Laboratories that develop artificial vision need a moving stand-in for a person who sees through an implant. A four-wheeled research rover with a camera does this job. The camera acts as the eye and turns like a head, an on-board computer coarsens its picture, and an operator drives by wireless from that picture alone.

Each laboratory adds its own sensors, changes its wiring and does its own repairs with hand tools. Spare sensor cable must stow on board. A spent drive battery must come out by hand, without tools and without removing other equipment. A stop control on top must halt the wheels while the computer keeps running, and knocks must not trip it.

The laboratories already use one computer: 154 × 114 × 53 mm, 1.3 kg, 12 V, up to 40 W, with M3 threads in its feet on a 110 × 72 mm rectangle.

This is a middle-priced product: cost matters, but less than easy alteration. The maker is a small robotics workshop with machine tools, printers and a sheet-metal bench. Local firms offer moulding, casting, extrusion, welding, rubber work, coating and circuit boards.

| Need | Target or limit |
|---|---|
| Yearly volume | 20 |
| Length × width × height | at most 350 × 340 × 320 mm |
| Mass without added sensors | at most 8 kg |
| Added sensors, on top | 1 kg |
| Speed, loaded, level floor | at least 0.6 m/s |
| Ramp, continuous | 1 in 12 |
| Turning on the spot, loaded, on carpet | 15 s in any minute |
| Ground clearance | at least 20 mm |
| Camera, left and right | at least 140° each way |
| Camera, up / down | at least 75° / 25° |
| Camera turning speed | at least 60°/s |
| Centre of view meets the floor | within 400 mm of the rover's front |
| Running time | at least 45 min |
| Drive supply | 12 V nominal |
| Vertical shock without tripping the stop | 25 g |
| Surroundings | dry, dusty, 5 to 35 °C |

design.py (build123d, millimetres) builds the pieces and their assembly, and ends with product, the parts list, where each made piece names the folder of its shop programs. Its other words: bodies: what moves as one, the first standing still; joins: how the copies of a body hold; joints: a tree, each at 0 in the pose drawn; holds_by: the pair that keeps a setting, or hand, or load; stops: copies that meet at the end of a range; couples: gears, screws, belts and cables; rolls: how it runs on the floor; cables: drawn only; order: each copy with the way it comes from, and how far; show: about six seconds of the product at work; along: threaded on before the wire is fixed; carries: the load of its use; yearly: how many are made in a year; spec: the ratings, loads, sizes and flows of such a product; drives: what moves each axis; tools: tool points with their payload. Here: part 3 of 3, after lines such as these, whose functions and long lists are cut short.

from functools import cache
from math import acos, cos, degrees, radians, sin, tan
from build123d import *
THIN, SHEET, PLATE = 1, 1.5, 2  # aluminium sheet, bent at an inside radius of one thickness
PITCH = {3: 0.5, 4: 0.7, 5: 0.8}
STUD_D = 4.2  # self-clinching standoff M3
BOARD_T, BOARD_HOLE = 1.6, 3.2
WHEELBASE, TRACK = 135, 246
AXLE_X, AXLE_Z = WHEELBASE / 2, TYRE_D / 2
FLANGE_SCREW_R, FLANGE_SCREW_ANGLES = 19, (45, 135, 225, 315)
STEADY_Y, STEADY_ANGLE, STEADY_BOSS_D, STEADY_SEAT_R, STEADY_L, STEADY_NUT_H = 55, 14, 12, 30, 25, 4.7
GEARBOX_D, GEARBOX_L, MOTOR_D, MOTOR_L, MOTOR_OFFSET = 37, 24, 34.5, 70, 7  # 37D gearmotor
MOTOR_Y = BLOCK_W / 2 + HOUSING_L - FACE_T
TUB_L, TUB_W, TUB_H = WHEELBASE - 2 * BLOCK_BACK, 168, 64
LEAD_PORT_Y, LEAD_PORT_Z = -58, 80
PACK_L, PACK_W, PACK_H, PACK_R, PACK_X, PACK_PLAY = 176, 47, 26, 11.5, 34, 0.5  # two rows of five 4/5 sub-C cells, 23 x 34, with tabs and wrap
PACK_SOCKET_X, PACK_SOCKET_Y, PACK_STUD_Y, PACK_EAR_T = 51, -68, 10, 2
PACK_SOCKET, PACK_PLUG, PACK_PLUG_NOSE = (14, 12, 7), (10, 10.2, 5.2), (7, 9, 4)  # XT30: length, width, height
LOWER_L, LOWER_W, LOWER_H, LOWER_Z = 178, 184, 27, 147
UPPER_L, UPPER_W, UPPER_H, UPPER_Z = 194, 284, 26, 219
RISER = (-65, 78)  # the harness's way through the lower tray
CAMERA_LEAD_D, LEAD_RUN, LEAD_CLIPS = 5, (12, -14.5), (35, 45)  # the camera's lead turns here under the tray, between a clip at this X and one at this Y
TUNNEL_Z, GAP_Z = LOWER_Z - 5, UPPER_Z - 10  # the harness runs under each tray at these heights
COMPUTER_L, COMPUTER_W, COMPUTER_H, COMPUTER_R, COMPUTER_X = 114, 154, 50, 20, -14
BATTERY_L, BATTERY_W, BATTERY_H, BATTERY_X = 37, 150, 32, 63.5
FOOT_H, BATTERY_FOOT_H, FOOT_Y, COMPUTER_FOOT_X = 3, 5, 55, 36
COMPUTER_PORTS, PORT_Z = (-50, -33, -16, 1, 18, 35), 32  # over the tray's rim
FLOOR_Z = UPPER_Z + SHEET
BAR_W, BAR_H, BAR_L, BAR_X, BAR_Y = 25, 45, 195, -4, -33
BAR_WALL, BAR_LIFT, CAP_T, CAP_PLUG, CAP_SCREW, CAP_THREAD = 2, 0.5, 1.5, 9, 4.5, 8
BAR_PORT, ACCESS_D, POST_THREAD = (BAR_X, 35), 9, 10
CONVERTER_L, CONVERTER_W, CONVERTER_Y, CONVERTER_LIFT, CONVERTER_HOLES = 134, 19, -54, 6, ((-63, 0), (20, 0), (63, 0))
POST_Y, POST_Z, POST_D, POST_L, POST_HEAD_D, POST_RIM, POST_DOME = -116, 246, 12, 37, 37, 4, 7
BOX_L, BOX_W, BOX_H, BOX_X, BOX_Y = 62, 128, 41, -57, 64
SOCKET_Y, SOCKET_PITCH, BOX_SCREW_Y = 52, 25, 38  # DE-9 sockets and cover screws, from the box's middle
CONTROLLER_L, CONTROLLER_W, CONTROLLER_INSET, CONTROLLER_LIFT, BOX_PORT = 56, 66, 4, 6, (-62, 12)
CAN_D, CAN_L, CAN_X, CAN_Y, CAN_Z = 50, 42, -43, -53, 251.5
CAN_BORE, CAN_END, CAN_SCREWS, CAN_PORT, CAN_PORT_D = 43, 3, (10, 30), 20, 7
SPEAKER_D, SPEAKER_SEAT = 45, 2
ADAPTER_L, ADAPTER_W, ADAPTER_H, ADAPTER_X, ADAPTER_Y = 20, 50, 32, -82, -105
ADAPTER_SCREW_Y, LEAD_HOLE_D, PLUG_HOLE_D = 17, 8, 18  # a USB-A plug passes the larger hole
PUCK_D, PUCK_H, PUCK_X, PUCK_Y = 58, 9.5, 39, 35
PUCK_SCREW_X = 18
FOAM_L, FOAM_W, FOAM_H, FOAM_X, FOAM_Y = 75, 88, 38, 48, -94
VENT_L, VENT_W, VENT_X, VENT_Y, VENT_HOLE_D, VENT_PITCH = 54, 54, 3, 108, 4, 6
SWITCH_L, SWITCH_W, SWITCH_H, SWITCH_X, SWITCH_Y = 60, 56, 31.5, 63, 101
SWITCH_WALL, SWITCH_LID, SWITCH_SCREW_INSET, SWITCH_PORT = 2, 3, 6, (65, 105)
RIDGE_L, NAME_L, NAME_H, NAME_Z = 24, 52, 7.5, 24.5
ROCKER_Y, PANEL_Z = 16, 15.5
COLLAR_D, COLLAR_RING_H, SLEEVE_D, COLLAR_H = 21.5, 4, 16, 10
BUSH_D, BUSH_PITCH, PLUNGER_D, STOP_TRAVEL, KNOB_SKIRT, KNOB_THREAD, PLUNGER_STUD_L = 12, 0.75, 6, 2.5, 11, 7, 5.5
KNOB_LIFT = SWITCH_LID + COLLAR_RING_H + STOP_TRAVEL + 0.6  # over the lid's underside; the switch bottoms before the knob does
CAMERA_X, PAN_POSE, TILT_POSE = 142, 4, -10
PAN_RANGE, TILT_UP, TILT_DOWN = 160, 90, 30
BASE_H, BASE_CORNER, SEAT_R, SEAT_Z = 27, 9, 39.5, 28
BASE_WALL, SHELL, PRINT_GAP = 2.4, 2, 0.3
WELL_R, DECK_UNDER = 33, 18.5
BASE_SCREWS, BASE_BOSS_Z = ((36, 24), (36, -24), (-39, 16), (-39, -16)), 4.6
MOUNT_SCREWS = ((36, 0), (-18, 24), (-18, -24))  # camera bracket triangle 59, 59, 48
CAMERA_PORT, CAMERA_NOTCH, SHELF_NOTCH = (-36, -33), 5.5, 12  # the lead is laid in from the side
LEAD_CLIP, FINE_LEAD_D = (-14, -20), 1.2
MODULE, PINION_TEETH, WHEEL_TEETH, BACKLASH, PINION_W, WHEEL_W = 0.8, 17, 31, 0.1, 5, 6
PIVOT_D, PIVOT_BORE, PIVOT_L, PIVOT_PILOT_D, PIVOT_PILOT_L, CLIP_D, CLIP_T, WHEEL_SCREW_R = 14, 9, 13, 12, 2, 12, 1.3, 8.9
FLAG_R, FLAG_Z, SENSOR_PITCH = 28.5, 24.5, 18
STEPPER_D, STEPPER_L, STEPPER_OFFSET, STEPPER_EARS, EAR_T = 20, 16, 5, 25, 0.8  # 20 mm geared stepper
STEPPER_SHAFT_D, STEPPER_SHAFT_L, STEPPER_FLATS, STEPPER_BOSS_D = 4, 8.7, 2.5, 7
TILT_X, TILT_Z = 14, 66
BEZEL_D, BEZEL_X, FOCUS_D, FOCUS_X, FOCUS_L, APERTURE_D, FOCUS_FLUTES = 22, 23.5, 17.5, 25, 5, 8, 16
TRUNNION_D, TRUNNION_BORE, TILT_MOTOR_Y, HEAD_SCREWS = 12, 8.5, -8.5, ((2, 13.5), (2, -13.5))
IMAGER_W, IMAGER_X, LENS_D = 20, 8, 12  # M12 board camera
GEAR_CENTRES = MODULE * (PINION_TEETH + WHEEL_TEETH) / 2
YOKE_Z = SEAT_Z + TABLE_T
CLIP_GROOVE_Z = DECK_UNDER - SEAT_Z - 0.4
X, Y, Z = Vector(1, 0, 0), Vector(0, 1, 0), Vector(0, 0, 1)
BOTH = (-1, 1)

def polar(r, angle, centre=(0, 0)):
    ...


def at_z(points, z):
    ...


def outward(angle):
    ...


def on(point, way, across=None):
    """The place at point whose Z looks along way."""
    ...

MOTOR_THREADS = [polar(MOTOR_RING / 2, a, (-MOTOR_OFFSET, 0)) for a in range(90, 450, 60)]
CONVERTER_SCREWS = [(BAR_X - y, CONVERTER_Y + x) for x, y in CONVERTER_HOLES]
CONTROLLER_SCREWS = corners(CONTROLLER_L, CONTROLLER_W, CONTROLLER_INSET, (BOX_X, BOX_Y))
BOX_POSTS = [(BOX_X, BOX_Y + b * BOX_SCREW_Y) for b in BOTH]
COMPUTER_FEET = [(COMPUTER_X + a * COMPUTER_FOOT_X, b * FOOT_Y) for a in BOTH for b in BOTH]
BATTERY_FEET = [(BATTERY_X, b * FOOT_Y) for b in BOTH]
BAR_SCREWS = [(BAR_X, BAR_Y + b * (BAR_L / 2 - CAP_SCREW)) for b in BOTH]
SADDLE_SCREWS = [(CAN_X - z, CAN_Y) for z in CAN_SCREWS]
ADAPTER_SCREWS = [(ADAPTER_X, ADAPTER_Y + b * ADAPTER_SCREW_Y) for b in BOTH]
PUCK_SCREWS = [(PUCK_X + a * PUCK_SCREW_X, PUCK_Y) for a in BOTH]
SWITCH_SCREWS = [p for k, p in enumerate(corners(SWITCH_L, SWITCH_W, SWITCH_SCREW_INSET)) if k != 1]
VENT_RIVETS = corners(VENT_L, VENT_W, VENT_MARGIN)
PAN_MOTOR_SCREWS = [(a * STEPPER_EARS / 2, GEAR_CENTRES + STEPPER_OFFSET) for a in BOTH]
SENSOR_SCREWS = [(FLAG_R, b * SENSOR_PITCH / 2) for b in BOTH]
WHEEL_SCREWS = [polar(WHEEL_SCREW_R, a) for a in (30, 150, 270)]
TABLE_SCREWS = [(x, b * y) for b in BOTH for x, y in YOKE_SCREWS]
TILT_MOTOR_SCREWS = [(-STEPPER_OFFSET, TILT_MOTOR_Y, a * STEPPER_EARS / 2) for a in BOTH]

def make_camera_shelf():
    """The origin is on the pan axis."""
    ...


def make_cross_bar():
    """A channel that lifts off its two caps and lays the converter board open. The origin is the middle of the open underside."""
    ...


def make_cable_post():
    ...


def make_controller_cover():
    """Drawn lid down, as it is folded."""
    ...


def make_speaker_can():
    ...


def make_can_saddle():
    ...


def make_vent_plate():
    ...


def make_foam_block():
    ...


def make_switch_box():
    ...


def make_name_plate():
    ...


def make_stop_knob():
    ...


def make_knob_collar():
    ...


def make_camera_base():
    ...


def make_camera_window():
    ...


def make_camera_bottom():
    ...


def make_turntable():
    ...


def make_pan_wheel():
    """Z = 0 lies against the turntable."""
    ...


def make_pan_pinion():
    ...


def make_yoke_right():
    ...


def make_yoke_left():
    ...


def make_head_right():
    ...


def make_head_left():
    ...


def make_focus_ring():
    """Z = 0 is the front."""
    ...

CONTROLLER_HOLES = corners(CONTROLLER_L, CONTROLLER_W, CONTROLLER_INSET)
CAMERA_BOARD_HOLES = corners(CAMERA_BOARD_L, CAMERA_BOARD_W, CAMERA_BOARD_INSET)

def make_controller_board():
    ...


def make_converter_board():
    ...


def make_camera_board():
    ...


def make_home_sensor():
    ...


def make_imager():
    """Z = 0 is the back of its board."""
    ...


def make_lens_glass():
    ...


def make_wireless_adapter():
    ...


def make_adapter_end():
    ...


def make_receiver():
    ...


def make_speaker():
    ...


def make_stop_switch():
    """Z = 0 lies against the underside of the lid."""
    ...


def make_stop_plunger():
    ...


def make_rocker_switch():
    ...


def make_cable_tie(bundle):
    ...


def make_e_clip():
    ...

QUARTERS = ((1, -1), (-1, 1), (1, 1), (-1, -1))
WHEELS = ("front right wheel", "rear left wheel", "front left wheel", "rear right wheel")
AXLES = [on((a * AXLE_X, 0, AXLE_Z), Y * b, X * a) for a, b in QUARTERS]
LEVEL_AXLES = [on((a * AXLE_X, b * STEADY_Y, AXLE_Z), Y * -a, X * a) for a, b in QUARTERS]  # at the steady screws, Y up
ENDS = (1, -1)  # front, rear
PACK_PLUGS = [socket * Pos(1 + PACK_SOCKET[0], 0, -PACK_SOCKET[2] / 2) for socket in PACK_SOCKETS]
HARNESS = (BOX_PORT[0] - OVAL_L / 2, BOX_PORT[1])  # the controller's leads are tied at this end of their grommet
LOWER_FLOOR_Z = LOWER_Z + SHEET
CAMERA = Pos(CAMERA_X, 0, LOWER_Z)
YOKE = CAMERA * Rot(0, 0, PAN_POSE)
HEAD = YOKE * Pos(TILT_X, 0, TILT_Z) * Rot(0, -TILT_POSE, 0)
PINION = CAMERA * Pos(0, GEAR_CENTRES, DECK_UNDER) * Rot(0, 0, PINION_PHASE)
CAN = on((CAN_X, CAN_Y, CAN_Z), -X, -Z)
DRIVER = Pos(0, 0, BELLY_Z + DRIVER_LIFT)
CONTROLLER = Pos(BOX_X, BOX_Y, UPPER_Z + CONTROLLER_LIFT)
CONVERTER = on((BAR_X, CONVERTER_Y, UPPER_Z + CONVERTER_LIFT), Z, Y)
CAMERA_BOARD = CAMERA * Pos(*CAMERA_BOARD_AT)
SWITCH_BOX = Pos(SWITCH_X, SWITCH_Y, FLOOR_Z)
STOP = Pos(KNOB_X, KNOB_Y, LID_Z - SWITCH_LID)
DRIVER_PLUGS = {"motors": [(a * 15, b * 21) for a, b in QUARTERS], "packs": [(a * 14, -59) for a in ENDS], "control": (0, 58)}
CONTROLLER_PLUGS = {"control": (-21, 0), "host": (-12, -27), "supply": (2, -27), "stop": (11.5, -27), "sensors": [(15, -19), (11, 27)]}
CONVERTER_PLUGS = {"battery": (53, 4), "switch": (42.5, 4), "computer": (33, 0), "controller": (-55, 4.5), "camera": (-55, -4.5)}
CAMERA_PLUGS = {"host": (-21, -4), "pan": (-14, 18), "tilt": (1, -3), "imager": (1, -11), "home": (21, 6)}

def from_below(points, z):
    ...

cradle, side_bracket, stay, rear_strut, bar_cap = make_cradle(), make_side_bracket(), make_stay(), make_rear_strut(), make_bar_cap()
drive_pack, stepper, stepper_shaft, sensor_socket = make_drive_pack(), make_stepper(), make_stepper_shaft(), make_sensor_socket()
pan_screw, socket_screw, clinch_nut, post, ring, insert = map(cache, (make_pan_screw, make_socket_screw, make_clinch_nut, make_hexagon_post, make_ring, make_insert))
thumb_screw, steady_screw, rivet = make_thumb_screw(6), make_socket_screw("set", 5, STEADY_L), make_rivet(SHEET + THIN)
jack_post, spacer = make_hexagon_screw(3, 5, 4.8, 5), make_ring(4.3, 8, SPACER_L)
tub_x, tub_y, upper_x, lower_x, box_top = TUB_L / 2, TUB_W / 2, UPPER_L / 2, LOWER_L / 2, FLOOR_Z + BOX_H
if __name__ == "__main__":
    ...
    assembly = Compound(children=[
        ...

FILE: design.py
        Pos(VENT_X, VENT_Y, FLOOR_Z) * make_vent_plate(),  # Vent plate-1
        *[Pos(VENT_X + x, VENT_Y + y, FLOOR_Z + THIN) * rivet for x, y in VENT_RIVETS],  # Rivet
        Pos(BAR_X, BAR_Y, FLOOR_Z + BAR_LIFT) * make_cross_bar(),  # Cross bar-1
        *[on((BAR_X, BAR_Y + b * BAR_L / 2, FLOOR_Z + (BAR_H + BAR_LIFT) / 2), Y * -b, X * b) * bar_cap for b in BOTH],  # Bar cap
        *[place * pan_screw(3, 8) for place in from_below(BAR_SCREWS, UPPER_Z)],  # Bar screw
        *[Pos(x, y, FLOOR_Z + BAR_LIFT + BAR_H) * socket_screw("countersunk", 3, 8) for x, y in BAR_SCREWS],  # Bar top screw
        *[Pos(x, y, UPPER_Z) * ring(3, STUD_D, CONVERTER_LIFT) for x, y in CONVERTER_SCREWS],  # Converter standoff
        CONVERTER * make_converter_board(),  # Converter board-1
        *[CONVERTER * Pos(x, y, BOARD_T) * pan_screw(3, 6) for x, y in CONVERTER_HOLES],  # Converter screw
        on((BAR_X - BAR_W / 2, POST_Y, POST_Z), -X) * make_cable_post(),  # Cable post-1
        on((BAR_X - BAR_W / 2 + BAR_WALL, POST_Y, POST_Z), X) * pan_screw(4, 10),  # Post screw-1
        *[Pos(x, y, UPPER_Z) * ring(3, STUD_D, CONTROLLER_LIFT) for x, y in CONTROLLER_SCREWS],  # Controller standoff
        CONTROLLER * make_controller_board(),  # Controller board-1
        *[CONTROLLER * Pos(x, y, BOARD_T) * pan_screw(3, 6) for x, y in CONTROLLER_HOLES],  # Controller screw
        *[Pos(x, y, FLOOR_Z) * post(3, 5.5, BOX_H - THIN, 8) for x, y in BOX_POSTS],  # Cover post
        on((BOX_X, BOX_Y, box_top), -Z, X) * make_controller_cover(),  # Controller cover-1
        *[Pos(x, y, box_top) * socket_screw("button", 3, 6) for x, y in BOX_POSTS],  # Cover screw
        *[Pos(BOX_X, BOX_Y + b * SOCKET_Y, box_top - THIN) * sensor_socket for b in BOTH],  # Sensor socket
        *[Pos(BOX_X + a * SOCKET_PITCH / 2, BOX_Y + b * SOCKET_Y, box_top) * jack_post for b in BOTH for a in BOTH],  # Jack post
        Pos(CAN_X - CAN_PORT, CAN_Y, FLOOR_Z) * make_can_saddle(),  # Can saddle-1
        CAN * make_speaker_can(),  # Speaker can-1
        CAN * Pos(0, 0, CAN_L - SPEAKER_SEAT) * make_speaker(),  # Loudspeaker-1
        *[place * pan_screw(3, 12) for place in from_below(SADDLE_SCREWS, UPPER_Z)],  # Can screw
        Pos(ADAPTER_X, ADAPTER_Y, FLOOR_Z) * make_wireless_adapter(),  # Wireless adapter-1
        on((ADAPTER_X, ADAPTER_Y - ADAPTER_W / 2, FLOOR_Z), -Y, X) * make_adapter_end(),  # Adapter end-1
        Pos(PUCK_X, PUCK_Y, FLOOR_Z) * make_receiver(),  # Satellite receiver-1
        *[place * pan_screw(3, 6) for place in from_below(BOX_POSTS + ADAPTER_SCREWS + PUCK_SCREWS, UPPER_Z)],  # Equipment screw
        Pos(FOAM_X, FOAM_Y, FLOOR_Z) * make_foam_block(),  # Foam block-1
        SWITCH_BOX * make_switch_box(),  # Switch box-1
        SWITCH_BOX * on((0, -SWITCH_W / 2, NAME_Z), -Y, X) * make_name_plate(),  # Name plate-1
        SWITCH_BOX * on((-SWITCH_L / 2, ROCKER_Y, PANEL_Z), -X, Z) * make_rocker_switch(),  # Rocker switch-1
        *[SWITCH_BOX * place * pan_screw(2.9, 9.5) for place in from_below(SWITCH_SCREWS, -SHEET)],  # Switch box screw
        STOP * make_stop_switch(),  # Stop switch-1
        STOP * make_stop_plunger(),  # Stop plunger-1
        STOP * Pos(0, 0, SWITCH_LID) * make_knob_collar(),  # Knob collar-1
        STOP * Pos(0, 0, KNOB_LIFT) * make_stop_knob(),  # Stop knob-1
        CAMERA * Pos(0, 0, -PLATE) * make_camera_shelf(),  # Camera shelf-1
        *[CAMERA * place * pan_screw(3, 6) for place in from_below(MOUNT_SCREWS, -PLATE)],  # Mount screw
        CAMERA * make_camera_bottom(),  # Camera bottom-1
        *[CAMERA * place * insert(3, 4) for place in from_below(MOUNT_SCREWS, 0)],  # Mount insert
        *[CAMERA * place * pan_screw(2.9, 9.5) for place in from_below(BASE_SCREWS, BASE_BOSS_Z - SHELL)],  # Base screw
        CAMERA * Pos(*CAMERA_PORT, SHELL + 2.4) * Rot(0, 0, 90) * make_cable_tie(CAMERA_LEAD_D),  # Camera tie-1
        CAMERA_BOARD * make_camera_board(),  # Camera board-1
        *[CAMERA_BOARD * Pos(x, y, BOARD_T) * pan_screw(2.2, 6.5) for x, y in CAMERA_BOARD_HOLES],  # Camera board screw
        CAMERA * make_camera_base(),  # Camera base-1
        CAMERA * make_camera_window(),  # Camera window-1
        CAMERA * Pos(0, GEAR_CENTRES, DECK_UNDER) * Rot(0, 0, 180) * stepper,  # Stepper-1
        PINION * stepper_shaft,  # Stepper shaft-1
        PINION * Pos(0, 0, STEPPER_SHAFT_L - PINION_W) * make_pan_pinion(),  # Pan pinion-1
        CAMERA * Pos(FLAG_R, 0, DECK_UNDER) * make_home_sensor(),  # Home sensor-1
        *[CAMERA * place * pan_screw(2.2, 6) for place in from_below(PAN_MOTOR_SCREWS + SENSOR_SCREWS, DECK_UNDER - EAR_T)],  # Ear screw
        YOKE * Pos(0, 0, SEAT_Z) * make_turntable(),  # Turntable-1
        YOKE * Pos(0, 0, SEAT_Z) * make_pan_wheel(),  # Pan wheel-1
        YOKE * Pos(0, 0, SEAT_Z + CLIP_GROOVE_Z - CLIP_T) * Rot(0, 0, 90) * make_e_clip(),  # Pan clip-1
        *[YOKE * Pos(x, y, YOKE_Z) * pan_screw(2.2, 9.5) for x, y in WHEEL_SCREWS],  # Pan wheel screw
        *[YOKE * place * pan_screw(2.2, 6.5) for place in from_below(TABLE_SCREWS, SEAT_Z + SHELL)],  # Yoke screw
        YOKE * make_yoke_right(),  # Yoke right-1
        YOKE * make_yoke_left(),  # Yoke left-1
        HEAD * make_head_right(),  # Head right-1
        HEAD * make_head_left(),  # Head left-1
        *[HEAD * on((x, SHELL, z), Y) * pan_screw(2.2, 6.5) for x, z in HEAD_SCREWS],  # Head screw
        HEAD * on((0, TILT_MOTOR_Y, 0), -Y, -Z) * stepper,  # Stepper-2
        YOKE * on((TILT_X, TILT_MOTOR_Y, TILT_Z), -Y, -Z) * stepper_shaft,  # Stepper shaft-2
        *[HEAD * on(Vector(p) + Y * EAR_T, Y) * pan_screw(2.2, 6) for p in TILT_MOTOR_SCREWS],  # Ear screw
        HEAD * on((IMAGER_X, 0, 0), X, Y) * make_imager(),  # Imager-1
        HEAD * on((FOCUS_X - 3, 0, 0), X, Y) * make_lens_glass(),  # Lens glass-1
        HEAD * on((FOCUS_X, 0, 0), X, Y) * make_focus_ring(),  # Focus ring-1
    ])


# ---- The product
def copies(name, first, last=None):
    return [f"{name}-{k}" for k in range(first, (last or first) + 1)]


def share(name, each, k):
    """The k-th set of each copies."""
    return copies(name, each * k + 1, each * (k + 1))


def spot(place, *point):
    return list((place * Pos(*point)).position)


def put(names, *moves, **words):
    names = [names] if isinstance(names, str) else names
    if len(moves) == 1:
        return {"put": names, "from": list(moves[0].normalized()), "travel": moves[0].length, **words}
    return {"put": names, **({"path": [list(m) for m in moves]} if moves else {}), **words}


def group(name, *steps):
    return {"group": name, "steps": list(steps)}


def made(name, material, finish, **words):
    return {name: {"folder": name.lower().replace(" ", "_"), "material": material, "finish": finish, **words}}


def unit(sold_as, material, finish, grams, threads=None, **words):
    return {"bought": sold_as, "material": material, "finish": finish, "grams": grams, **({"threads": threads} if threads else {}), **words}


def thread(m, points, depth, male=False, pitch=None):
    return [{"male": male, "d": m, "pitch": pitch or PITCH[m], "from": list(p), "to": [p[0], p[1], p[2] + depth]} for p in points]


def lead(d, finish, *route):
    """A cable along straight runs and round bends. A body's name in the route holds for the points after it."""
    body, points = "chassis", []
    for item in route:
        if isinstance(item, str):
            body = item
        else:
            points.append((body, Vector(*item)))
    runs = [q - p for (_, p), (_, q) in zip(points, points[1:])]
    through = [[points[0][0], list(points[0][1]), list(runs[0].normalized())]]
    for (body, p), a, b in zip(points[1:], runs, runs[1:]):
        cut = min(3.3 * d * tan(radians(a.get_angle(b) / 2)) + 1, *(run.length * (0.95 if run is runs[0] or run is runs[-1] else 0.49) for run in (a, b)))
        through += [[body, list(p + run.normalized() * way * cut), list(run.normalized())] for run, way in ((a, -1), (b, 1))]
    return {"d": d, "finish": finish, "through": through + [[points[-1][0], list(points[-1][1]), list(runs[-1].normalized())]]}


def plug(place, at, height=BOARD_T + 7):
    """Where a lead ends in its socket. It runs straight through its plug, which stands 17.5 (Micro-Fit), 16.5 (VH), 10 (XH, PHD), 8 (PH) or 5.6 (ZH) over the board."""
    return spot(place, *at, height)


def over(point, z, dx=0, dy=0):
    return point[0] + dx, point[1] + dy, z


def to_computer(k):
    """From under the upper tray down to a port of the computer."""
    port = (COMPUTER_X - COMPUTER_L / 2 - 3, COMPUTER_PORTS[k])
    return over(port, GAP_Z, -2), over(port, LOWER_FLOOR_Z + PORT_Z)


def up_the_riser(start, dx, dy, top):
    return (start, RISER[1] + dy, TUNNEL_Z), over(RISER, TUNNEL_Z, dx, dy), over(RISER, top, dx, dy)


def into_bar(name, dx, dy):
    end, top = plug(CONVERTER, CONVERTER_PLUGS[name]), FLOOR_Z + BAR_H - 6
    return over(BAR_PORT, GAP_Z, dx, dy), over(BAR_PORT, top, dx, dy), over(end, top), end


def into_box(name, dx, dy, top):
    end = plug(CONTROLLER, CONTROLLER_PLUGS[name])
    round_the_post = [(HARNESS[0] + dx, end[1], top)] if end[0] > BOX_X else []
    return over(HARNESS, GAP_Z, dx, dy), over(HARNESS, top, dx, dy), *round_the_post, over(end, top), end


def motor_lead(k):
    """With a loop that lets the belly plate down."""
    (a, b), end = QUARTERS[k], plug(DRIVER, DRIVER_PLUGS["motors"][k])
    return lead(3.5, "grey plastic", (a * AXLE_X, b * (MOTOR_Y - MOTOR_L), AXLE_Z), (a * AXLE_X, b * 2.5, AXLE_Z), (a * 24, b * 2.5, AXLE_Z), (a * 24, b * 2.5, 86),
                (a * 26, b * 47, 86), over(end, 61, 0, b * 26), over(end, 61), end)

def pack_leads(k, pole):
    """From the pack to its plug, and from the socket to the driver board with a loop that lets the belly plate down."""
    a, colour, y = ENDS[k], "red plastic" if pole > 0 else "black plastic", PACK_SOCKET_Y + 2.5 * pole
    grip, tail = spot(PACK_PLUGS[k], PACK_PLUG[0], 2.5 * pole * a, 0), spot(PACK_PLUGS[k], -PACK_SOCKET[0], 2.5 * pole * a, 0)
    end, z, rise = plug(DRIVER * Pos(2.5 * pole, 0), DRIVER_PLUGS["packs"][k], BOARD_T + 9), LEAD_PORT_Z + 3.5, 115 + 1.5 * pole
    return (lead(2, colour, (a * (PACK_X + PACK_W / 2), y - 13, rise - 5), (a * 67, y - 13, rise - 5), over(grip, rise, a * 7), over(grip, grip[2], a * 7), grip),
            lead(2, colour, tail, over(tail, tail[2], a * -3), (a * (TUB_L / 2 + 3), y, z), (a * 26, y, z), (a * (31 + pole), -22, z - 6), (a * (31 + pole), -22, 63), over(end, 63), end))


def head_lead(name, k, *inside):
    """A service loop to the clip, a loose coil that takes up the pan, and a bow in the left arm that takes up the tilt. k is -1, 0 or 1 across the three leads."""
    step, (x, y), top = 1.3 * k, LEAD_CLIP, DECK_UNDER - 1.1
    start = plug(CAMERA_BOARD * Pos(step, 0), CAMERA_PLUGS[name], BOARD_T + 4)
    row = start[1]
    loop = [(22 + step, row, top), (22 + step, -36 - step, top), (x, -36 - step, 14.8 + step), (x, y + 6, 14.8 + step)]
    coil = [(*polar(9.6 + step, angle), 12.6) for angle in range(200, 490, 56)] + [(step, 0, 12.6)]
    bow = [(px, 19.7, pz) for px, pz in [polar(8.9 + step, angle, (TILT_X, TILT_Z)) for angle in (-40, 20, 80, 130)]]
    return lead(FINE_LEAD_D, "black plastic", start, over(start, LOWER_Z + top), *[spot(CAMERA, *p) for p in loop + coil],
                "yoke", *[spot(YOKE, *p) for p in [(step, 0, 36), (3 + step, 20.5, 36), (TILT_X + step, 20.5, 48), *bow, (TILT_X + step, 19.7, TILT_Z)]], "head", *[spot(HEAD, *p) for p in inside])


def in_camera(name, *route, dx=0):
    """A fine lead that ends in a plug on the camera board."""
    end = plug(CAMERA_BOARD * Pos(dx, 0), CAMERA_PLUGS[name], BOARD_T + 4)
    return *[spot(CAMERA, *p) for p in route], over(end, LOWER_Z + DECK_UNDER - 1.1), end


CAMERA_BIGHT = [(98, -44, 128), (93, -44, 103), (76, -17, 103), (76, LEAD_RUN[1], TUNNEL_Z)]  # lets the camera be lifted off its shelf
BIGHT = [(x, y, 73) for x, y in (DRIVER_PLUGS["control"], (-18, -5), (-18, -52), (17, -52), (17, -18), (0, 10))]  # lets the belly plate down
ALLOY, BAR_ALLOY = "aluminium 5052-H32", "aluminium 6061-T6"
BLUE, BLACK, GREY, WHITE, MATT = "#2046b4 anodised aluminium", "#151515 anodised aluminium", "#8fa598 paint", "#f1eef6 plastic", "#2c2d2a anodised aluminium"
GEARMOTOR = "gear motor 37D, 12 V, 70:1, 150 rpm, 1.4 N m and 5 A at stall, Hall encoder 64 counts"
TYRE = "model-truck tyre 110 x 60 with foam insert, chevron tread, for a 50 mm rim"
PACK_CONNECTOR = "XT30 connector pair, 15 A, keyed, its socket in a screw-down holder"
STEPPER = "geared stepper motor 20 mm, 5 V, 0.2 A, 0.025 N m, 25 rpm"
STOP_SWITCH = "latching push switch, normally closed, M12 bush, M4 stud, 24 V 3 A, operating force 6 N"
IMAGER = "USB board camera 20 x 20, 1/4 inch CMOS, M12 lens 4.6 mm f/2, 5 V"
ADAPTER = "USB wireless network adapter in a metal-ended case, 5 V"
STANDARD = {"Tub nut": "CLINCH M4", "Cradle nut": "CLINCH M4", "Lower tray nut": "CLINCH M4", "Upper tray nut": "CLINCH M4", "Bracket nut": "CLINCH M5", "Pack stud": "STUD M3x8", "Stud nut": "ISO4032 M3",
            "Driver standoff": "STANDOFF M3x8", "Controller standoff": "STANDOFF M3x6", "Converter standoff": "STANDOFF M3x6",
            "Driver screw": "ISO7045 M3x6", "Controller screw": "ISO7045 M3x6", "Converter screw": "ISO7045 M3x6", "Foot screw": "ISO7045 M3x6", "Equipment screw": "ISO7045 M3x6", "Mount screw": "ISO7045 M3x6",
            "Bar screw": "ISO7045 M3x8", "Can screw": "ISO7045 M3x12", "Floor screw": "ISO7045 M4x6", "Strut screw": "ISO7045 M4x6", "Cradle screw": "ISO7045 M4x6",
            "Deck screw": "ISO7045 M4x8", "Belly screw": "ISO7045 M4x8", "Stay screw": "ISO7045 M4x10", "Post screw": "ISO7045 M4x10", "Spacer screw": "ISO7045 M4x16", "Bracket screw": "ISO7045 M5x6",
            "Wheel screw": "ISO4762 M4x12", "Block screw": "ISO4762 M4x40", "Block dowel": "ISO2338 3x8", "Wheel washer": "ISO7089 M4", "Set screw": "ISO4026 M4x4", "Steady screw": "ISO4026 M5x25", "Steady nut": "ISO4032 M5",
            "Cover screw": "ISO7380 M3x6", "Housing screw": "ISO7380 M3x8", "Plate screw": "ISO7380 M3x8", "Motor screw": "ISO10642 M3x8", "Bar top screw": "ISO10642 M3x8",
            "Ear screw": "TAPPING 2.2x6", "Camera board screw": "TAPPING 2.2x6.5", "Yoke screw": "TAPPING 2.2x6.5", "Head screw": "TAPPING 2.2x6.5", "Pan wheel screw": "TAPPING 2.2x9.5",
            "Base screw": "TAPPING 2.9x9.5", "Switch box screw": "TAPPING 2.9x9.5", "Mount insert": "INSERT M3x4", "Rivet": "RIVET 3x2.5", "Pan clip": "DIN6799 12", "Rocker switch": "SWITCH rocker",
            "Bearing outer ring": "BEARING 6800", "Bearing inner ring": "BEARING 6800", "Wheel bearing outer ring": "BEARING 6801", "Wheel bearing inner ring": "BEARING 6801"}
SCREW_FINISHES = {"Cover screw": "zinc steel", "Steady screw": "zinc steel", "Steady nut": "zinc steel", "Bar top screw": GREY}
HOUSINGS = copies("Motor housing A", 1, 2) + copies("Motor housing B", 1, 2)
CLINCHED = {"Chassis tub-1": copies("Tub nut", 1, 12), "Belly plate-1": copies("Driver standoff", 1, 6), "Battery deck-1": copies("Pack stud", 1, 4),
            "Cradle-1": copies("Cradle nut", 1, 2), "Cradle-2": copies("Cradle nut", 3, 4), "Lower tray-1": copies("Lower tray nut", 1, 12) + copies("Bracket nut", 1, 4),
            "Upper tray-1": copies("Upper tray nut", 1, 4) + copies("Bracket nut", 5, 6) + copies("Controller standoff", 1, 4) + copies("Converter standoff", 1, 3),
            "Camera bottom-1": copies("Mount insert", 1, 3)}
TILT_WAY, LENS_WAY = Plane(YOKE).y_dir, Plane(HEAD).x_dir


def drive_steps(k):
    (a, b), n = QUARTERS[k], k + 1
    out, steady = Y * b, Vector(spot(LEVEL_AXLES[k], *outward(STEADY_ANGLE))) - LEVEL_AXLES[k].position
    radial = [Vector(spot(AXLES[k], *outward(angle))) - AXLES[k].position for angle in FLANGE_SCREW_ANGLES]
    return [put(HOUSINGS[k], out * 30), put(share("Housing screw", 4, k), out * 90),
            group(f"drive {n}", put(f"Motor plate-{n}"), put([f"Bearing outer ring-{n}", f"Bearing inner ring-{n}"], out * 40),
                  # The 6801 goes on the hub first. A stepped sleeve then bears on its outer ring and the hub's collar, and a stepped anvil on the plate and the 6800's inner ring
                  group(f"hub {n}", put(f"Wheel hub-{n}"), put([f"Wheel bearing outer ring-{n}", f"Wheel bearing inner ring-{n}"], out * -40)),
                  put(f"@hub {n}", out * 40), put([f"Gearmotor-{n}", f"Gearmotor shaft-{n}"], out * -30), put(share("Motor screw", 4, k), out * 55), put(f"Set screw-{n}", X * a * 30)),
            put(f"@drive {n}", out * 90), *[put(screw, way * 10, out * 60) for screw, way in zip(share("Plate screw", 4, k), radial)],
            put(f"Steady screw-{n}", steady * 30), put(f"Skid saddle-{n}", steady * 20), put(f"Steady nut-{n}", steady * 15)]


def wheel_steps(k):
    out, n = Y * QUARTERS[k][1], k + 1
    return [group(f"wheel {n}", put([f"Tyre-{n}", f"Tyre insert-{n}"]), put(f"Rim-{n}", out * 70)),  # the beads are worked over the flange, not in one straight move
            put(f"@wheel {n}", out * 70),
            group(f"wheel screw {n}", put(f"Wheel screw-{n}"), put(f"Spring washer-{n}", out * -15), put(f"Wheel washer-{n}", out * -15)),
            put(f"@wheel screw {n}", out * 50), put(f"Hub disc-{n}", out * 20)]


product = {
    "name": "Four-wheel-drive camera rover",
    "yearly": 20,
    "pieces": {
        **made("Rim", "PA12", "black plastic"), **made("Hub disc", "PA12", "white plastic"),
        **made("Wheel hub", BAR_ALLOY, "aluminium"), **made("Motor plate", BAR_ALLOY, "aluminium"), **made("Motor housing A", BAR_ALLOY, MATT), **made("Motor housing B", BAR_ALLOY, MATT),
        **made("Axle block", BAR_ALLOY, BLACK), **made("Chassis tub", ALLOY, BLACK), **made("Belly plate", ALLOY, BLACK), **made("Battery deck", ALLOY, BLACK),
        **made("Pack divider", ALLOY, BLACK), **made("Skid saddle", "PA12", "#2c2d2a plastic"),
        **made("Cradle", ALLOY, BLUE), **made("Side bracket", ALLOY, BLUE), **made("Lower tray", ALLOY, BLUE), **made("Upper tray", ALLOY, BLUE), **made("Front plate", ALLOY, BLUE),
        **made("Stay", ALLOY, BLACK), **made("Rear strut", ALLOY, BLACK), **made("Camera shelf", ALLOY, BLACK),
        **made("Cross bar", "aluminium 6063-T6", GREY), **made("Bar cap", BAR_ALLOY, GREY), **made("Cable post", BAR_ALLOY, "aluminium"), **made("Controller cover", ALLOY, GREY),
        **made("Speaker can", BAR_ALLOY, "aluminium"), **made("Can saddle", "PA12", "black plastic"), **made("Vent plate", ALLOY, "aluminium"), **made("Foam block", "foam", "#26251c foam"),
        **made("Switch box", "PA12", "black plastic"), **made("Name plate", "ABS", "white plastic"), **made("Stop knob", BAR_ALLOY, "#b8953f anodised aluminium"),
        **made("Knob collar", "brass C360", "brass", threads=thread(BUSH_D, [(0, 0, 0)], COLLAR_H, pitch=BUSH_PITCH)),
        **made("Camera base", "PA12", WHITE), **made("Camera window", "resin", "#0c0c0e plastic"), **made("Camera bottom", "PA12", WHITE), **made("Turntable", "PA12", WHITE),
        **made("Pan wheel", "acetal (POM)", "white plastic"), **made("Pan pinion", "brass C360", "brass"), **made("Yoke right", "PA12", WHITE), **made("Yoke left", "PA12", WHITE),
        **made("Head right", "PA12", WHITE), **made("Head left", "PA12", WHITE), **made("Focus ring", "resin", WHITE),
        **made("Driver board", "FR4", "green"), **made("Controller board", "FR4", "green"), **made("Converter board", "FR4", "green"), **made("Camera board", "FR4", "green"),
        "Tyre": unit(TYRE, "rubber NR", "black rubber", 98),
        "Tyre insert": unit(TYRE, "foam", "grey foam", 33),
        "Gearmotor": unit(GEARMOTOR, "steel", "zinc steel", 200, thread(3, at_z(MOTOR_THREADS, 0), -3.6)),
        "Gearmotor shaft": unit(GEARMOTOR, "steel", "steel", 7),
        "Stepper": unit(STEPPER, "steel", "zinc steel", 19),
        "Stepper shaft": unit(STEPPER, "brass", "brass", 1.3),
        "Home sensor": unit("slotted optical switch with lugs and leads, 5 V", "PC", "black plastic", 0.8),
        "Imager": unit(IMAGER, "ABS", "black plastic", 7),
        "Lens glass": unit(IMAGER, "glass", "#101018 plastic", 0.2),
        "Drive pack": unit("NiMH battery pack 12 V 2.2 Ah, ten 4/5 sub-C cells, with resettable fuse and leads", "ABS", "#1a1a18 plastic", 430),
        "Pack strap": unit("hook-and-loop strap 20 x 200, nylon webbing", "fabric", "black fabric", 3, flexible=True),
        "Pack socket": unit(PACK_CONNECTOR, "PA6", "black plastic", 2.5),
        "Pack plug": unit(PACK_CONNECTOR, "PA6", "black plastic", 1),
        "Computer": unit("miniature dual-core computer, 12 V 40 W, with its own fan, USB ports of 0.9 A and a speaker output", "aluminium", "#b5b2a4 paint", 1300, thread(3, [(x - COMPUTER_X, y, 0) for x, y in COMPUTER_FEET], 6)),
        "Computer battery": unit("lithium-ion battery 14.8 V 3.6 Ah with protection board, thermistor and charge inlet", "ABS", "#1a1a18 plastic", 370, thread(3, [(0, y, 0) for x, y in BATTERY_FEET], BATTERY_FOOT_H)),
        "Wireless adapter": unit(ADAPTER, "ABS", "#26251c plastic", 45, thread(3, [(0, b * ADAPTER_SCREW_Y, 0) for b in BOTH], 6)),
        "Adapter end": unit(ADAPTER, "aluminium", "aluminium", 2),
        "Satellite receiver": unit("USB satellite receiver, round 58 mm, 5 V", "ABS", "#6a6c50 plastic", 45, thread(3, [(a * PUCK_SCREW_X, 0, 0) for a in BOTH], 6)),
        "Loudspeaker": unit("small loudspeaker 45 mm, 8 ohm, 1 W", "steel", "black", 18),
        "Stop switch": unit(STOP_SWITCH, "PA6", "black plastic", 9, thread(BUSH_D, [(0, 0, 0)], 9, True, BUSH_PITCH)),
        "Stop plunger": unit(STOP_SWITCH, "brass", "nickel", 5, thread(4, [(0, 0, KNOB_LIFT + KNOB_SKIRT)], PLUNGER_STUD_L, True)),
        "Sensor socket": unit("DE-9 socket, solder cups, M3 inserts", "steel", "nickel", 6, thread(3, [(a * SOCKET_PITCH / 2, 0, 0) for a in BOTH], -5)),
        "Jack post": unit("D-sub jack post M3 x 5", "brass", "nickel", 0.9, thread(3, [(0, 0, 0)], -5, True)),
        "Thumb screw": unit("knurled thumb screw M4 x 6, white head 13 x 4", "steel", "#e6e4da plastic", 2, thread(4, [(0, 0, 0)], -6, True)),
        "Spring washer": unit("spring lock washer M4, DIN 127 B, 4.1 x 7.6 x 0.9", "spring steel", "zinc steel", 0.2),
        "Cover post": unit("brass threaded pillar M3 x 40, tapped at both ends", "brass", "brass", 8.2, thread(3, [(0, 0, 0)], 8) + thread(3, [(0, 0, BOX_H - THIN)], -8)),
        "Spacer": unit("aluminium round spacer M4 x 8, plain, outside 8", "aluminium", "aluminium", 0.8),
        "Cable clip": unit("self-adhesive cable clip 13 x 13 for a 5 mm cable, nylon", "pa66", "black plastic", 0.4),
        "Small grommet": unit("rubber grommet for a 14 mm hole, 14 x 10, 1.5 mm panel", "rubber", "black rubber", 1.1, flexible=True),
        "Large grommet": unit("oval rubber grommet for a 16 x 36 hole, bore 12 x 32, 1.5 mm panel", "rubber", "black rubber", 2.2, flexible=True),
        **{name: unit(f"cable tie 2.5 x {length}, nylon, 80 N", "pa66", "black plastic", 0.3, flexible=True) for name, length in (("Camera tie", 100), ("Switch tie", 160), ("Harness tie", 200))},
        **{name: {"bought": size, **({"finish": SCREW_FINISHES[name]} if name in SCREW_FINISHES else {})} for name, size in STANDARD.items()},
    },
    "bodies": {
        "chassis": ["Chassis tub-1"],
        **{wheel: [f"{name}-{k + 1}" for name in ("Tyre", "Tyre insert", "Rim", "Hub disc", "Wheel hub", "Set screw", "Wheel washer", "Spring washer", "Wheel screw", "Gearmotor shaft", "Bearing inner ring", "Wheel bearing inner ring")]
           for k, wheel in enumerate(WHEELS)},
        "yoke": ["Turntable-1", "Pan wheel-1", "Pan clip-1", "Yoke right-1", "Yoke left-1", "Stepper shaft-2", *copies("Pan wheel screw", 1, 3), *copies("Yoke screw", 1, 4)],
        "head": ["Head right-1", "Head left-1", "Stepper-2", "Imager-1", "Lens glass-1", "Focus ring-1", *copies("Head screw", 1, 2), *copies("Ear screw", 5, 6)],
        "pinion": ["Pan pinion-1", "Stepper shaft-1"],
        "stop knob": ["Stop knob-1", "Stop plunger-1"],
    },
    "joins": [
        # Every machine screw but the thumb screws goes in with thread locker, and the bearings with retaining compound
        *[[nut, sheet, "press"] for sheet, nuts in CLINCHED.items() for nut in nuts],  # the inserts are melted in, the nuts, studs and standoffs clinched
        *[[f"{a}-{n}", f"{b}-{n}", how] for n in range(1, 5) for a, b, how in (("Tyre", "Rim", "glue"), ("Hub disc", "Rim", "snap"))],
        *[[f"{bearing} {ring} ring-{n}", f"{seat}-{n}", "press"] for n in range(1, 5) for bearing in ("Bearing", "Wheel bearing") for ring, seat in (("outer", "Motor plate"), ("inner", "Wheel hub"))],
        *[[f"Block dowel-{n}", f"Axle block-{n}", "press"] for n in (1, 2)],
        *[[strap, "Battery deck-1", "tie"] for strap in copies("Pack strap", 1, 2)], *[[clip, "Lower tray-1", "glue"] for clip in copies("Cable clip", 1, 2)],
        ["Foam block-1", "Upper tray-1", "glue"], ["Name plate-1", "Switch box-1", "glue"], ["Loudspeaker-1", "Speaker can-1", "glue"], ["Rocker switch-1", "Switch box-1", "snap"],
        ["Camera window-1", "Camera base-1", "glue"], ["Focus ring-1", "Imager-1", "glue"], ["Pan pinion-1", "Stepper shaft-1", "glue"],
        ["Stepper shaft-2", "Yoke right-1", "glue"], ["Imager-1", "Head right-1", "glue"],
    ],
    "joints": [
        *[{"name": wheel, "type": "hinge", "on": "chassis", "moves": wheel, "at": [a * AXLE_X, b * TRACK / 2, AXLE_Z], "axis": [0, 1, 0]} for wheel, (a, b) in zip(WHEELS, QUARTERS)],
        # Pan and tilt have the controller's ranges; the flag's rib and the ends of the peg's slot stand a few degrees beyond
        {"name": "pan", "type": "hinge", "on": "chassis", "moves": "yoke", "at": spot(CAMERA, 0, 0, SEAT_Z), "axis": [0, 0, 1], "range": [-PAN_RANGE - PAN_POSE, PAN_RANGE - PAN_POSE]},
        {"name": "tilt", "type": "hinge", "on": "yoke", "moves": "head", "at": spot(HEAD, 0, 0, 0), "axis": list(-TILT_WAY), "range": [-TILT_DOWN - TILT_POSE, TILT_UP - TILT_POSE]},
        {"name": "pan motor", "type": "hinge", "on": "chassis", "moves": "pinion", "at": spot(PINION, 0, 0, 0), "axis": [0, 0, 1]},
        {"name": "stop", "type": "slide", "on": "chassis", "moves": "stop knob", "at": spot(STOP, 0, 0, 0), "axis": [0, 0, -1], "range": [0, STOP_TRAVEL], "holds_by": ["Stop switch-1", "Stop plunger-1"]},
    ],
    "stops": [{"joint": "stop", "at": 0, "between": ["Stop plunger-1", "Stop switch-1"]}, {"joint": "stop", "at": STOP_TRAVEL, "between": ["Stop plunger-1", "Stop switch-1"]}],
    "couples": [{"follows": "pan motor", "drive": "pan", "ratio": -WHEEL_TEETH / PINION_TEETH, "between": ["Pan pinion-1", "Pan wheel-1"]}],
    "drives": [
        *[{"joint": wheel, "by": [f"Gearmotor-{k + 1}", f"Gearmotor shaft-{k + 1}"], "rated": 0.3, "peak": 0.6, "speed": 900} for k, wheel in enumerate(WHEELS)],
        {"joint": "pan", "by": ["Stepper-1", "Stepper shaft-1"], "rated": 0.04, "peak": 0.043, "speed": 80},
        {"joint": "tilt", "by": ["Stepper-2", "Stepper shaft-2"], "rated": 0.025, "peak": 0.025, "speed": 150},
    ],
    "tools": [{"on": "Imager-1", "at": spot(HEAD, FOCUS_X, 0, 0), "payload_kg": 0}, {"on": "Upper tray-1", "at": [0, 0, FLOOR_Z], "payload_kg": 1}],
    "rolls": {"along": [1, 0, 0], "wheels": [[wheel, f"Tyre-{k + 1}"] for k, wheel in enumerate(WHEELS)]},
    "carries": [{"on": ["Upper tray-1"], "newtons": 10}],
    #   Drive, two rails of 12 V, 4.6 A peak each: one NiMH pack for each axle, red and black leads to the driver board, a 5 A fuse and a clamp diode each. No current passes between them.
    #     The XT30 plug under each end of the deck isolates its pack; a pack is charged by itself, at that plug, on a bench NiMH charger. The rover has no charging circuit.
    #   Motors: four DRV8871 bridges, limited to 2.3 A (0.6 N m), one grey cable to each gearmotor, through a change-over contact of relay K1 or K2.
    #   Stop, 12 V, 0.07 A, fused at 0.2 A: the stop switch (control cable, controller board, stop cable) feeds both relay coils and the buffer of the bridges' inputs, and the controller reads it.
    #     Pressed, it shuts the bridges off, and the relays part each motor from its bridge and brake it through 10 ohms. There is no holding brake: on a ramp the rover creeps.
    #   The controller ramps the wheels at 2 m/s2, and drops the relays when its ADXL203 reads more than 20 degrees of pitch.
    #   Battery, 14.8 V, 4 A: lithium-ion pack, black lead to the converter board, 5 A fuse, rocker switch (switch cable).
    #   Computer, 12 V, 3.4 A, and logic, 5 V, 1.2 A: the converter board's two step-down stages; a cable each to computer, controller board and camera.
    #   Encoders: 5 V from the controller board; their channels come back by the grey cables and the control cable, which also sets the bridges and reports both packs' voltages.
    #   Camera, 5 V, 0.7 A: from the converter board by the red branch of the beige cable, which carries the computer's USB to the camera's self-powered hub.
    #     The camera board's ULN2803 drives both steppers; home sensor and imager plug into that board.
    #   Wireless adapter, satellite receiver, loudspeaker and the controller's serial line: a cable each to the computer. The DE-9 sockets are wired to the controller board.
    "cables": [
        *[motor_lead(k) for k in range(4)],
        *[part for k in range(2) for pole in BOTH for part in pack_leads(k, pole)],
        lead(CAMERA_LEAD_D, "#b9b088 plastic", spot(CAMERA, *CAMERA_PORT, 12), spot(CAMERA, *CAMERA_PORT, -3), *CAMERA_BIGHT, over(LEAD_RUN, TUNNEL_Z),
             *up_the_riser(LEAD_RUN[0], -10, 2.6, 200), over(to_computer(5)[1], 200, -2), to_computer(5)[1]),
        lead(2.5, "red plastic", *[over(p, p[2], 0, -4) for p in to_computer(5)[::-1]], *into_bar("camera", 3, 11)),
        lead(5, "grey plastic", plug(DRIVER, DRIVER_PLUGS["control"]), *BIGHT, over(BIGHT[-1], TUNNEL_Z), *up_the_riser(-25, -5, -2.6, GAP_Z), *into_box("control", -3, 1, 252)),
        lead(3, "black plastic", spot(STOP, 4.3, 1.5, -19), over(SWITCH_PORT, FLOOR_Z + 12, 0, -2), over(SWITCH_PORT, GAP_Z, 0, -2), *into_box("stop", -0.5, -3.7, 247)),
        lead(3, "black plastic", spot(SWITCH_BOX, 17.1 - SWITCH_L / 2, ROCKER_Y, PANEL_Z + 3.5), over(SWITCH_PORT, FLOOR_Z + PANEL_Z + 3.5, 0, 2), over(SWITCH_PORT, GAP_Z - 3, 0, 2), *into_bar("switch", 0, 4)),
        lead(4, "black plastic", (BATTERY_X - 3, BATTERY_W / 2, 168), (BATTERY_X - 3, 87, 176), (BATTERY_X - 3, 87, 196), (BATTERY_X - 5, 62, GAP_Z), *into_bar("battery", 0, -3)),
        lead(3.5, "black plastic", *to_computer(2)[::-1], *into_bar("computer", 0, -10)),
        lead(2.5, "red plastic", *into_box("supply", 3, -2, 245)[::-1], *into_bar("controller", -3, 11)),
        lead(3, "grey plastic", *into_box("host", 3, 2.5, 249)[:0:-1], over(HARNESS, GAP_Z - 2, 3, 2.5), over(to_computer(4)[1], GAP_Z - 9, -2), to_computer(4)[1]),
        lead(3, "black plastic", (PUCK_X, PUCK_Y, FLOOR_Z), (PUCK_X, PUCK_Y, GAP_Z), *to_computer(3)),
        lead(3, "black plastic", (ADAPTER_X, ADAPTER_Y, FLOOR_Z), (ADAPTER_X, ADAPTER_Y, GAP_Z), *to_computer(0)),
        lead(2, "black plastic", spot(CAN, 0, 0, CAN_L - 10), spot(CAN, 0, 0, CAN_PORT), (CAN_X - CAN_PORT, CAN_Y, GAP_Z), *to_computer(1)),
        *[lead(2, "grey plastic", (BOX_X + 5, BOX_Y + b * SOCKET_Y, FLOOR_Z + BOX_H - 10), (BOX_X + 9, BOX_Y + b * SOCKET_Y, 243), over(plug(CONTROLLER, at), 243), plug(CONTROLLER, at))
          for b, at in zip(BOTH, CONTROLLER_PLUGS["sensors"])],
        lead(FINE_LEAD_D, "grey plastic", *in_camera("host", (*CAMERA_PORT, 12), (*CAMERA_PORT, DECK_UNDER - 1.1))),
        # Each lead to the camera board has a loop, so that the bottom is plugged up 50 mm away from the base
        *[lead(FINE_LEAD_D, "orange plastic", *in_camera("pan", (-4, GEAR_CENTRES + 16, 11 + d), (-30, GEAR_CENTRES + 16, 11 + d), (-30, 5, 16 + d), dx=2 * d)) for d in (-0.7, 0.7)],  # a lead for each winding
        lead(FINE_LEAD_D, "grey plastic", *in_camera("home", (FLAG_R - 4, 0, DECK_UNDER - 1.5), (18, 0, DECK_UNDER - 1.5), (19, 36, 13), (29, 36, 13), (29, -15, 14), (21, -15, 16))),
        head_lead("imager", 1, (1.3, 9.5, 0), (IMAGER_X, 8.8, 0)),
        *[head_lead("tilt", k, (1.3 * k, 9.5, 0), (-12, 8.3, 1.3 * k + 0.65)) for k in (0, -1)],
    ],
    "order": [
        put("Chassis tub-1"),
        *[put(share("Tub nut", 2, k), way * 4, Z * -80) for k, way in enumerate((-X, X, Y, -Y))], put(copies("Tub nut", 9, 12), Z * -80),
        *[put(f"Large grommet-{k + 1}", X * a * 15) for k, a in enumerate(ENDS)], put("Large grommet-3", Z * 15),
        *[step for k, a in enumerate(ENDS) for step in (group(f"block {k + 1}", put(f"Axle block-{k + 1}"), put(f"Block dowel-{k + 1}", X * a * -15)), put(f"@block {k + 1}", X * a * 20), put(share("Block screw", 2, k), X * a * 65))],
        *[step for k, b in enumerate(BOTH) for step in (group(f"cradle {k + 1}", put(f"Cradle-{k + 1}"), put(share("Cradle nut", 2, k), Y * b * -25)), put(f"@cradle {k + 1}", Y * b * 20), put(share("Cradle screw", 2, k), Y * b * 35))],
        *[step for k in range(4) for step in drive_steps(k)],
        group("deck", put("Battery deck-1"), put(copies("Pack stud", 1, 4), Z * 25), *[put([f"Pack socket-{n}", f"Pack plug-{n}"], Z * -15) for n in (1, 2)], put(copies("Stud nut", 1, 4), Z * -15)),
        put("@deck", Z * 40), put(copies("Pack divider", 1, 2), Z * 30), put(copies("Deck screw", 1, 4), Z * 40),
        group("lower level",
              put("Lower tray-1"), *[put(share("Bracket nut", 2, k), Y * b * -4, Z * 30) for k, b in enumerate(BOTH)], *[put(share("Lower tray nut", 2, k), X * a * -4, Z * 30) for k, a in enumerate(ENDS)],
              put(copies("Lower tray nut", 5, 12), Z * 35), put("Large grommet-4", Z * 15), put(copies("Cable clip", 1, 2), Z * -10), put(copies("Stay", 1, 2), Z * -10), put("Camera shelf-1", Z * -70), put(copies("Floor screw", 1, 8), Z * -70),
              put(["Computer-1", "Computer battery-1"], Z * 40), put(copies("Foot screw", 1, 6), Z * -70), put("Front plate-1", Z * 50), put(copies("Thumb screw", 5, 6), X * 110),
              group("camera",
                    put("Camera base-1"), put("Camera window-1", X * 25),
                    group("pan motor", put(["Stepper-1", "Stepper shaft-1"])), put("@pan motor", Z * -35), put("Home sensor-1", Z * -35), put(copies("Ear screw", 1, 4), Z * -30), put("Pan pinion-1", Z * 15),
                    group("yoke",
                          group("head", put("Head right-1"), put(["Stepper-2", "Stepper shaft-2"], TILT_WAY * 30), put(copies("Ear screw", 5, 6), TILT_WAY * 30), put(["Imager-1", "Lens glass-1"], TILT_WAY * 30),
                                put("Head left-1", TILT_WAY * 25), put(copies("Head screw", 1, 2), TILT_WAY * 30), put("Focus ring-1", LENS_WAY * 10)),
                          put("@head"), put("Yoke right-1", TILT_WAY * -30), put("Yoke left-1", TILT_WAY * 30),
                          group("table", put("Turntable-1"), put("Pan wheel-1", Z * -10), put(copies("Pan wheel screw", 1, 3), Z * 15)),
                          put("@table", Z * -10), put(copies("Yoke screw", 1, 4), Z * -25)),
                    put("@yoke", Z * 25), put("Pan clip-1", TILT_WAY * -19, Z * -25),
                    group("bottom", put("Camera bottom-1"), put(copies("Mount insert", 1, 3), Z * -10), put("Camera tie-1", in_place="tied"), put("Camera board-1", Z * 10), put(copies("Camera board screw", 1, 4), Z * 15)),
                    put("@bottom", Z * -20), put(copies("Base screw", 1, 4), Z * -20)),
              put("@camera", Z * 60), put(copies("Mount screw", 1, 3), Z * -70)),
        put("@lower level", Z * 60), put("Stay screw-1", X * 135), put("Stay screw-2", X * -40),
        group("upper level",
              put("Upper tray-1"), put("Bracket nut-5", Y * 4, Z * 30), put("Bracket nut-6", Y * -4, Z * 30), put(copies("Upper tray nut", 1, 4), X * 4, Z * 30), put(copies("Controller standoff", 1, 4) + copies("Converter standoff", 1, 3), Z * -15),
              put(copies("Large grommet", 5, 6), Z * 30), put("Small grommet-1", Z * -15), put(["Harness tie-1", "Switch tie-1"], in_place="tied"),
              put("Vent plate-1", Z * 30), put(copies("Rivet", 1, 4), Z * 35),
              put("Controller board-1", Z * 30), put(copies("Controller screw", 1, 4), Z * 30), put(copies("Cover post", 1, 2), Z * 30),
              put(["Wireless adapter-1", "Adapter end-1"], X * 4, Z * 30), put("Satellite receiver-1", Z * 30), put(copies("Equipment screw", 1, 6), Z * -15),
              group("cover", put("Controller cover-1"), put(copies("Sensor socket", 1, 2), Z * -50), put(copies("Jack post", 1, 4), Z * 15)),
              put("@cover", Z * 50), put(copies("Cover screw", 1, 2), Z * 15),
              put("Converter board-1", Z * 50), put(copies("Converter screw", 1, 3), Z * 50), put(copies("Bar cap", 1, 2), Z * 50), put(copies("Bar screw", 1, 2), Z * -15),
              put("Can saddle-1", Z * 55), group("can", put("Speaker can-1"), put("Loudspeaker-1", X * -15)), put("@can", Z * 50), put(copies("Can screw", 1, 2), Z * -20),
              group("switches", put("Switch box-1"), put("Name plate-1", Y * -10), put("Rocker switch-1", X * -25),
                    put(["Stop switch-1", "Stop plunger-1"], Z * -60), put("Knob collar-1", Z * 25), put("Stop knob-1", Z * 20)),
              put("@switches", Z * 65), put(copies("Switch box screw", 1, 3), Z * -15), put("Foam block-1", Z * 65)),
        put("@upper level", Z * 40),
        *[step for k, b in enumerate(BOTH) for step in (put(f"Side bracket-{k + 1}", Y * b * 70), put(share("Bracket screw", 2, k) + [f"Bracket screw-{k + 5}"], Y * b * 65), put(share("Thumb screw", 2, k), Y * b * 50))],
        put(copies("Spacer", 1, 2), X * -20), put(copies("Rear strut", 1, 2), X * -15), put(copies("Strut screw", 1, 4) + copies("Spacer screw", 1, 2), X * -25),
        group("belly", put("Belly plate-1"), put(copies("Driver standoff", 1, 6), Z * -15), put("Driver board-1", Z * 15), put(copies("Driver screw", 1, 6), Z * 25)),
        put("@belly", Z * -35), put(copies("Belly screw", 1, 4), Z * -15),
        *[step for k in range(4) for step in wheel_steps(k)],
        # The cross bar and the packs go on last, and come off again with all else in place
        group("bar", put("Cross bar-1"), put("Cable post-1", X * -10), put("Post screw-1", X * 40)), put("@bar", Z * 65), put(copies("Bar top screw", 1, 2), Z * 25),
        *[put(f"Drive pack-{k + 1}", Z * 16, X * a * 11, Y * -250) for k, a in enumerate(ENDS)], put(copies("Pack strap", 1, 2), in_place="threaded"),
    ],
    "show": [
        {"move": {"pan": 70, "tilt": 25}, "seconds": 1.0},
        {"move": {"pan": -80, "tilt": -15}, "seconds": 1.4},
        {"move": {"pan": -PAN_POSE, "tilt": -15, "roll": 350}, "seconds": 1.6},
        {"move": {"tilt": 75}, "seconds": 0.8},
        {"move": {"pan": 0, "tilt": 0, "roll": 0}, "seconds": 1.4},
    ],
    "spec": {"grams": 6800, "size": [320, 305, 282], "volts": 12},
}
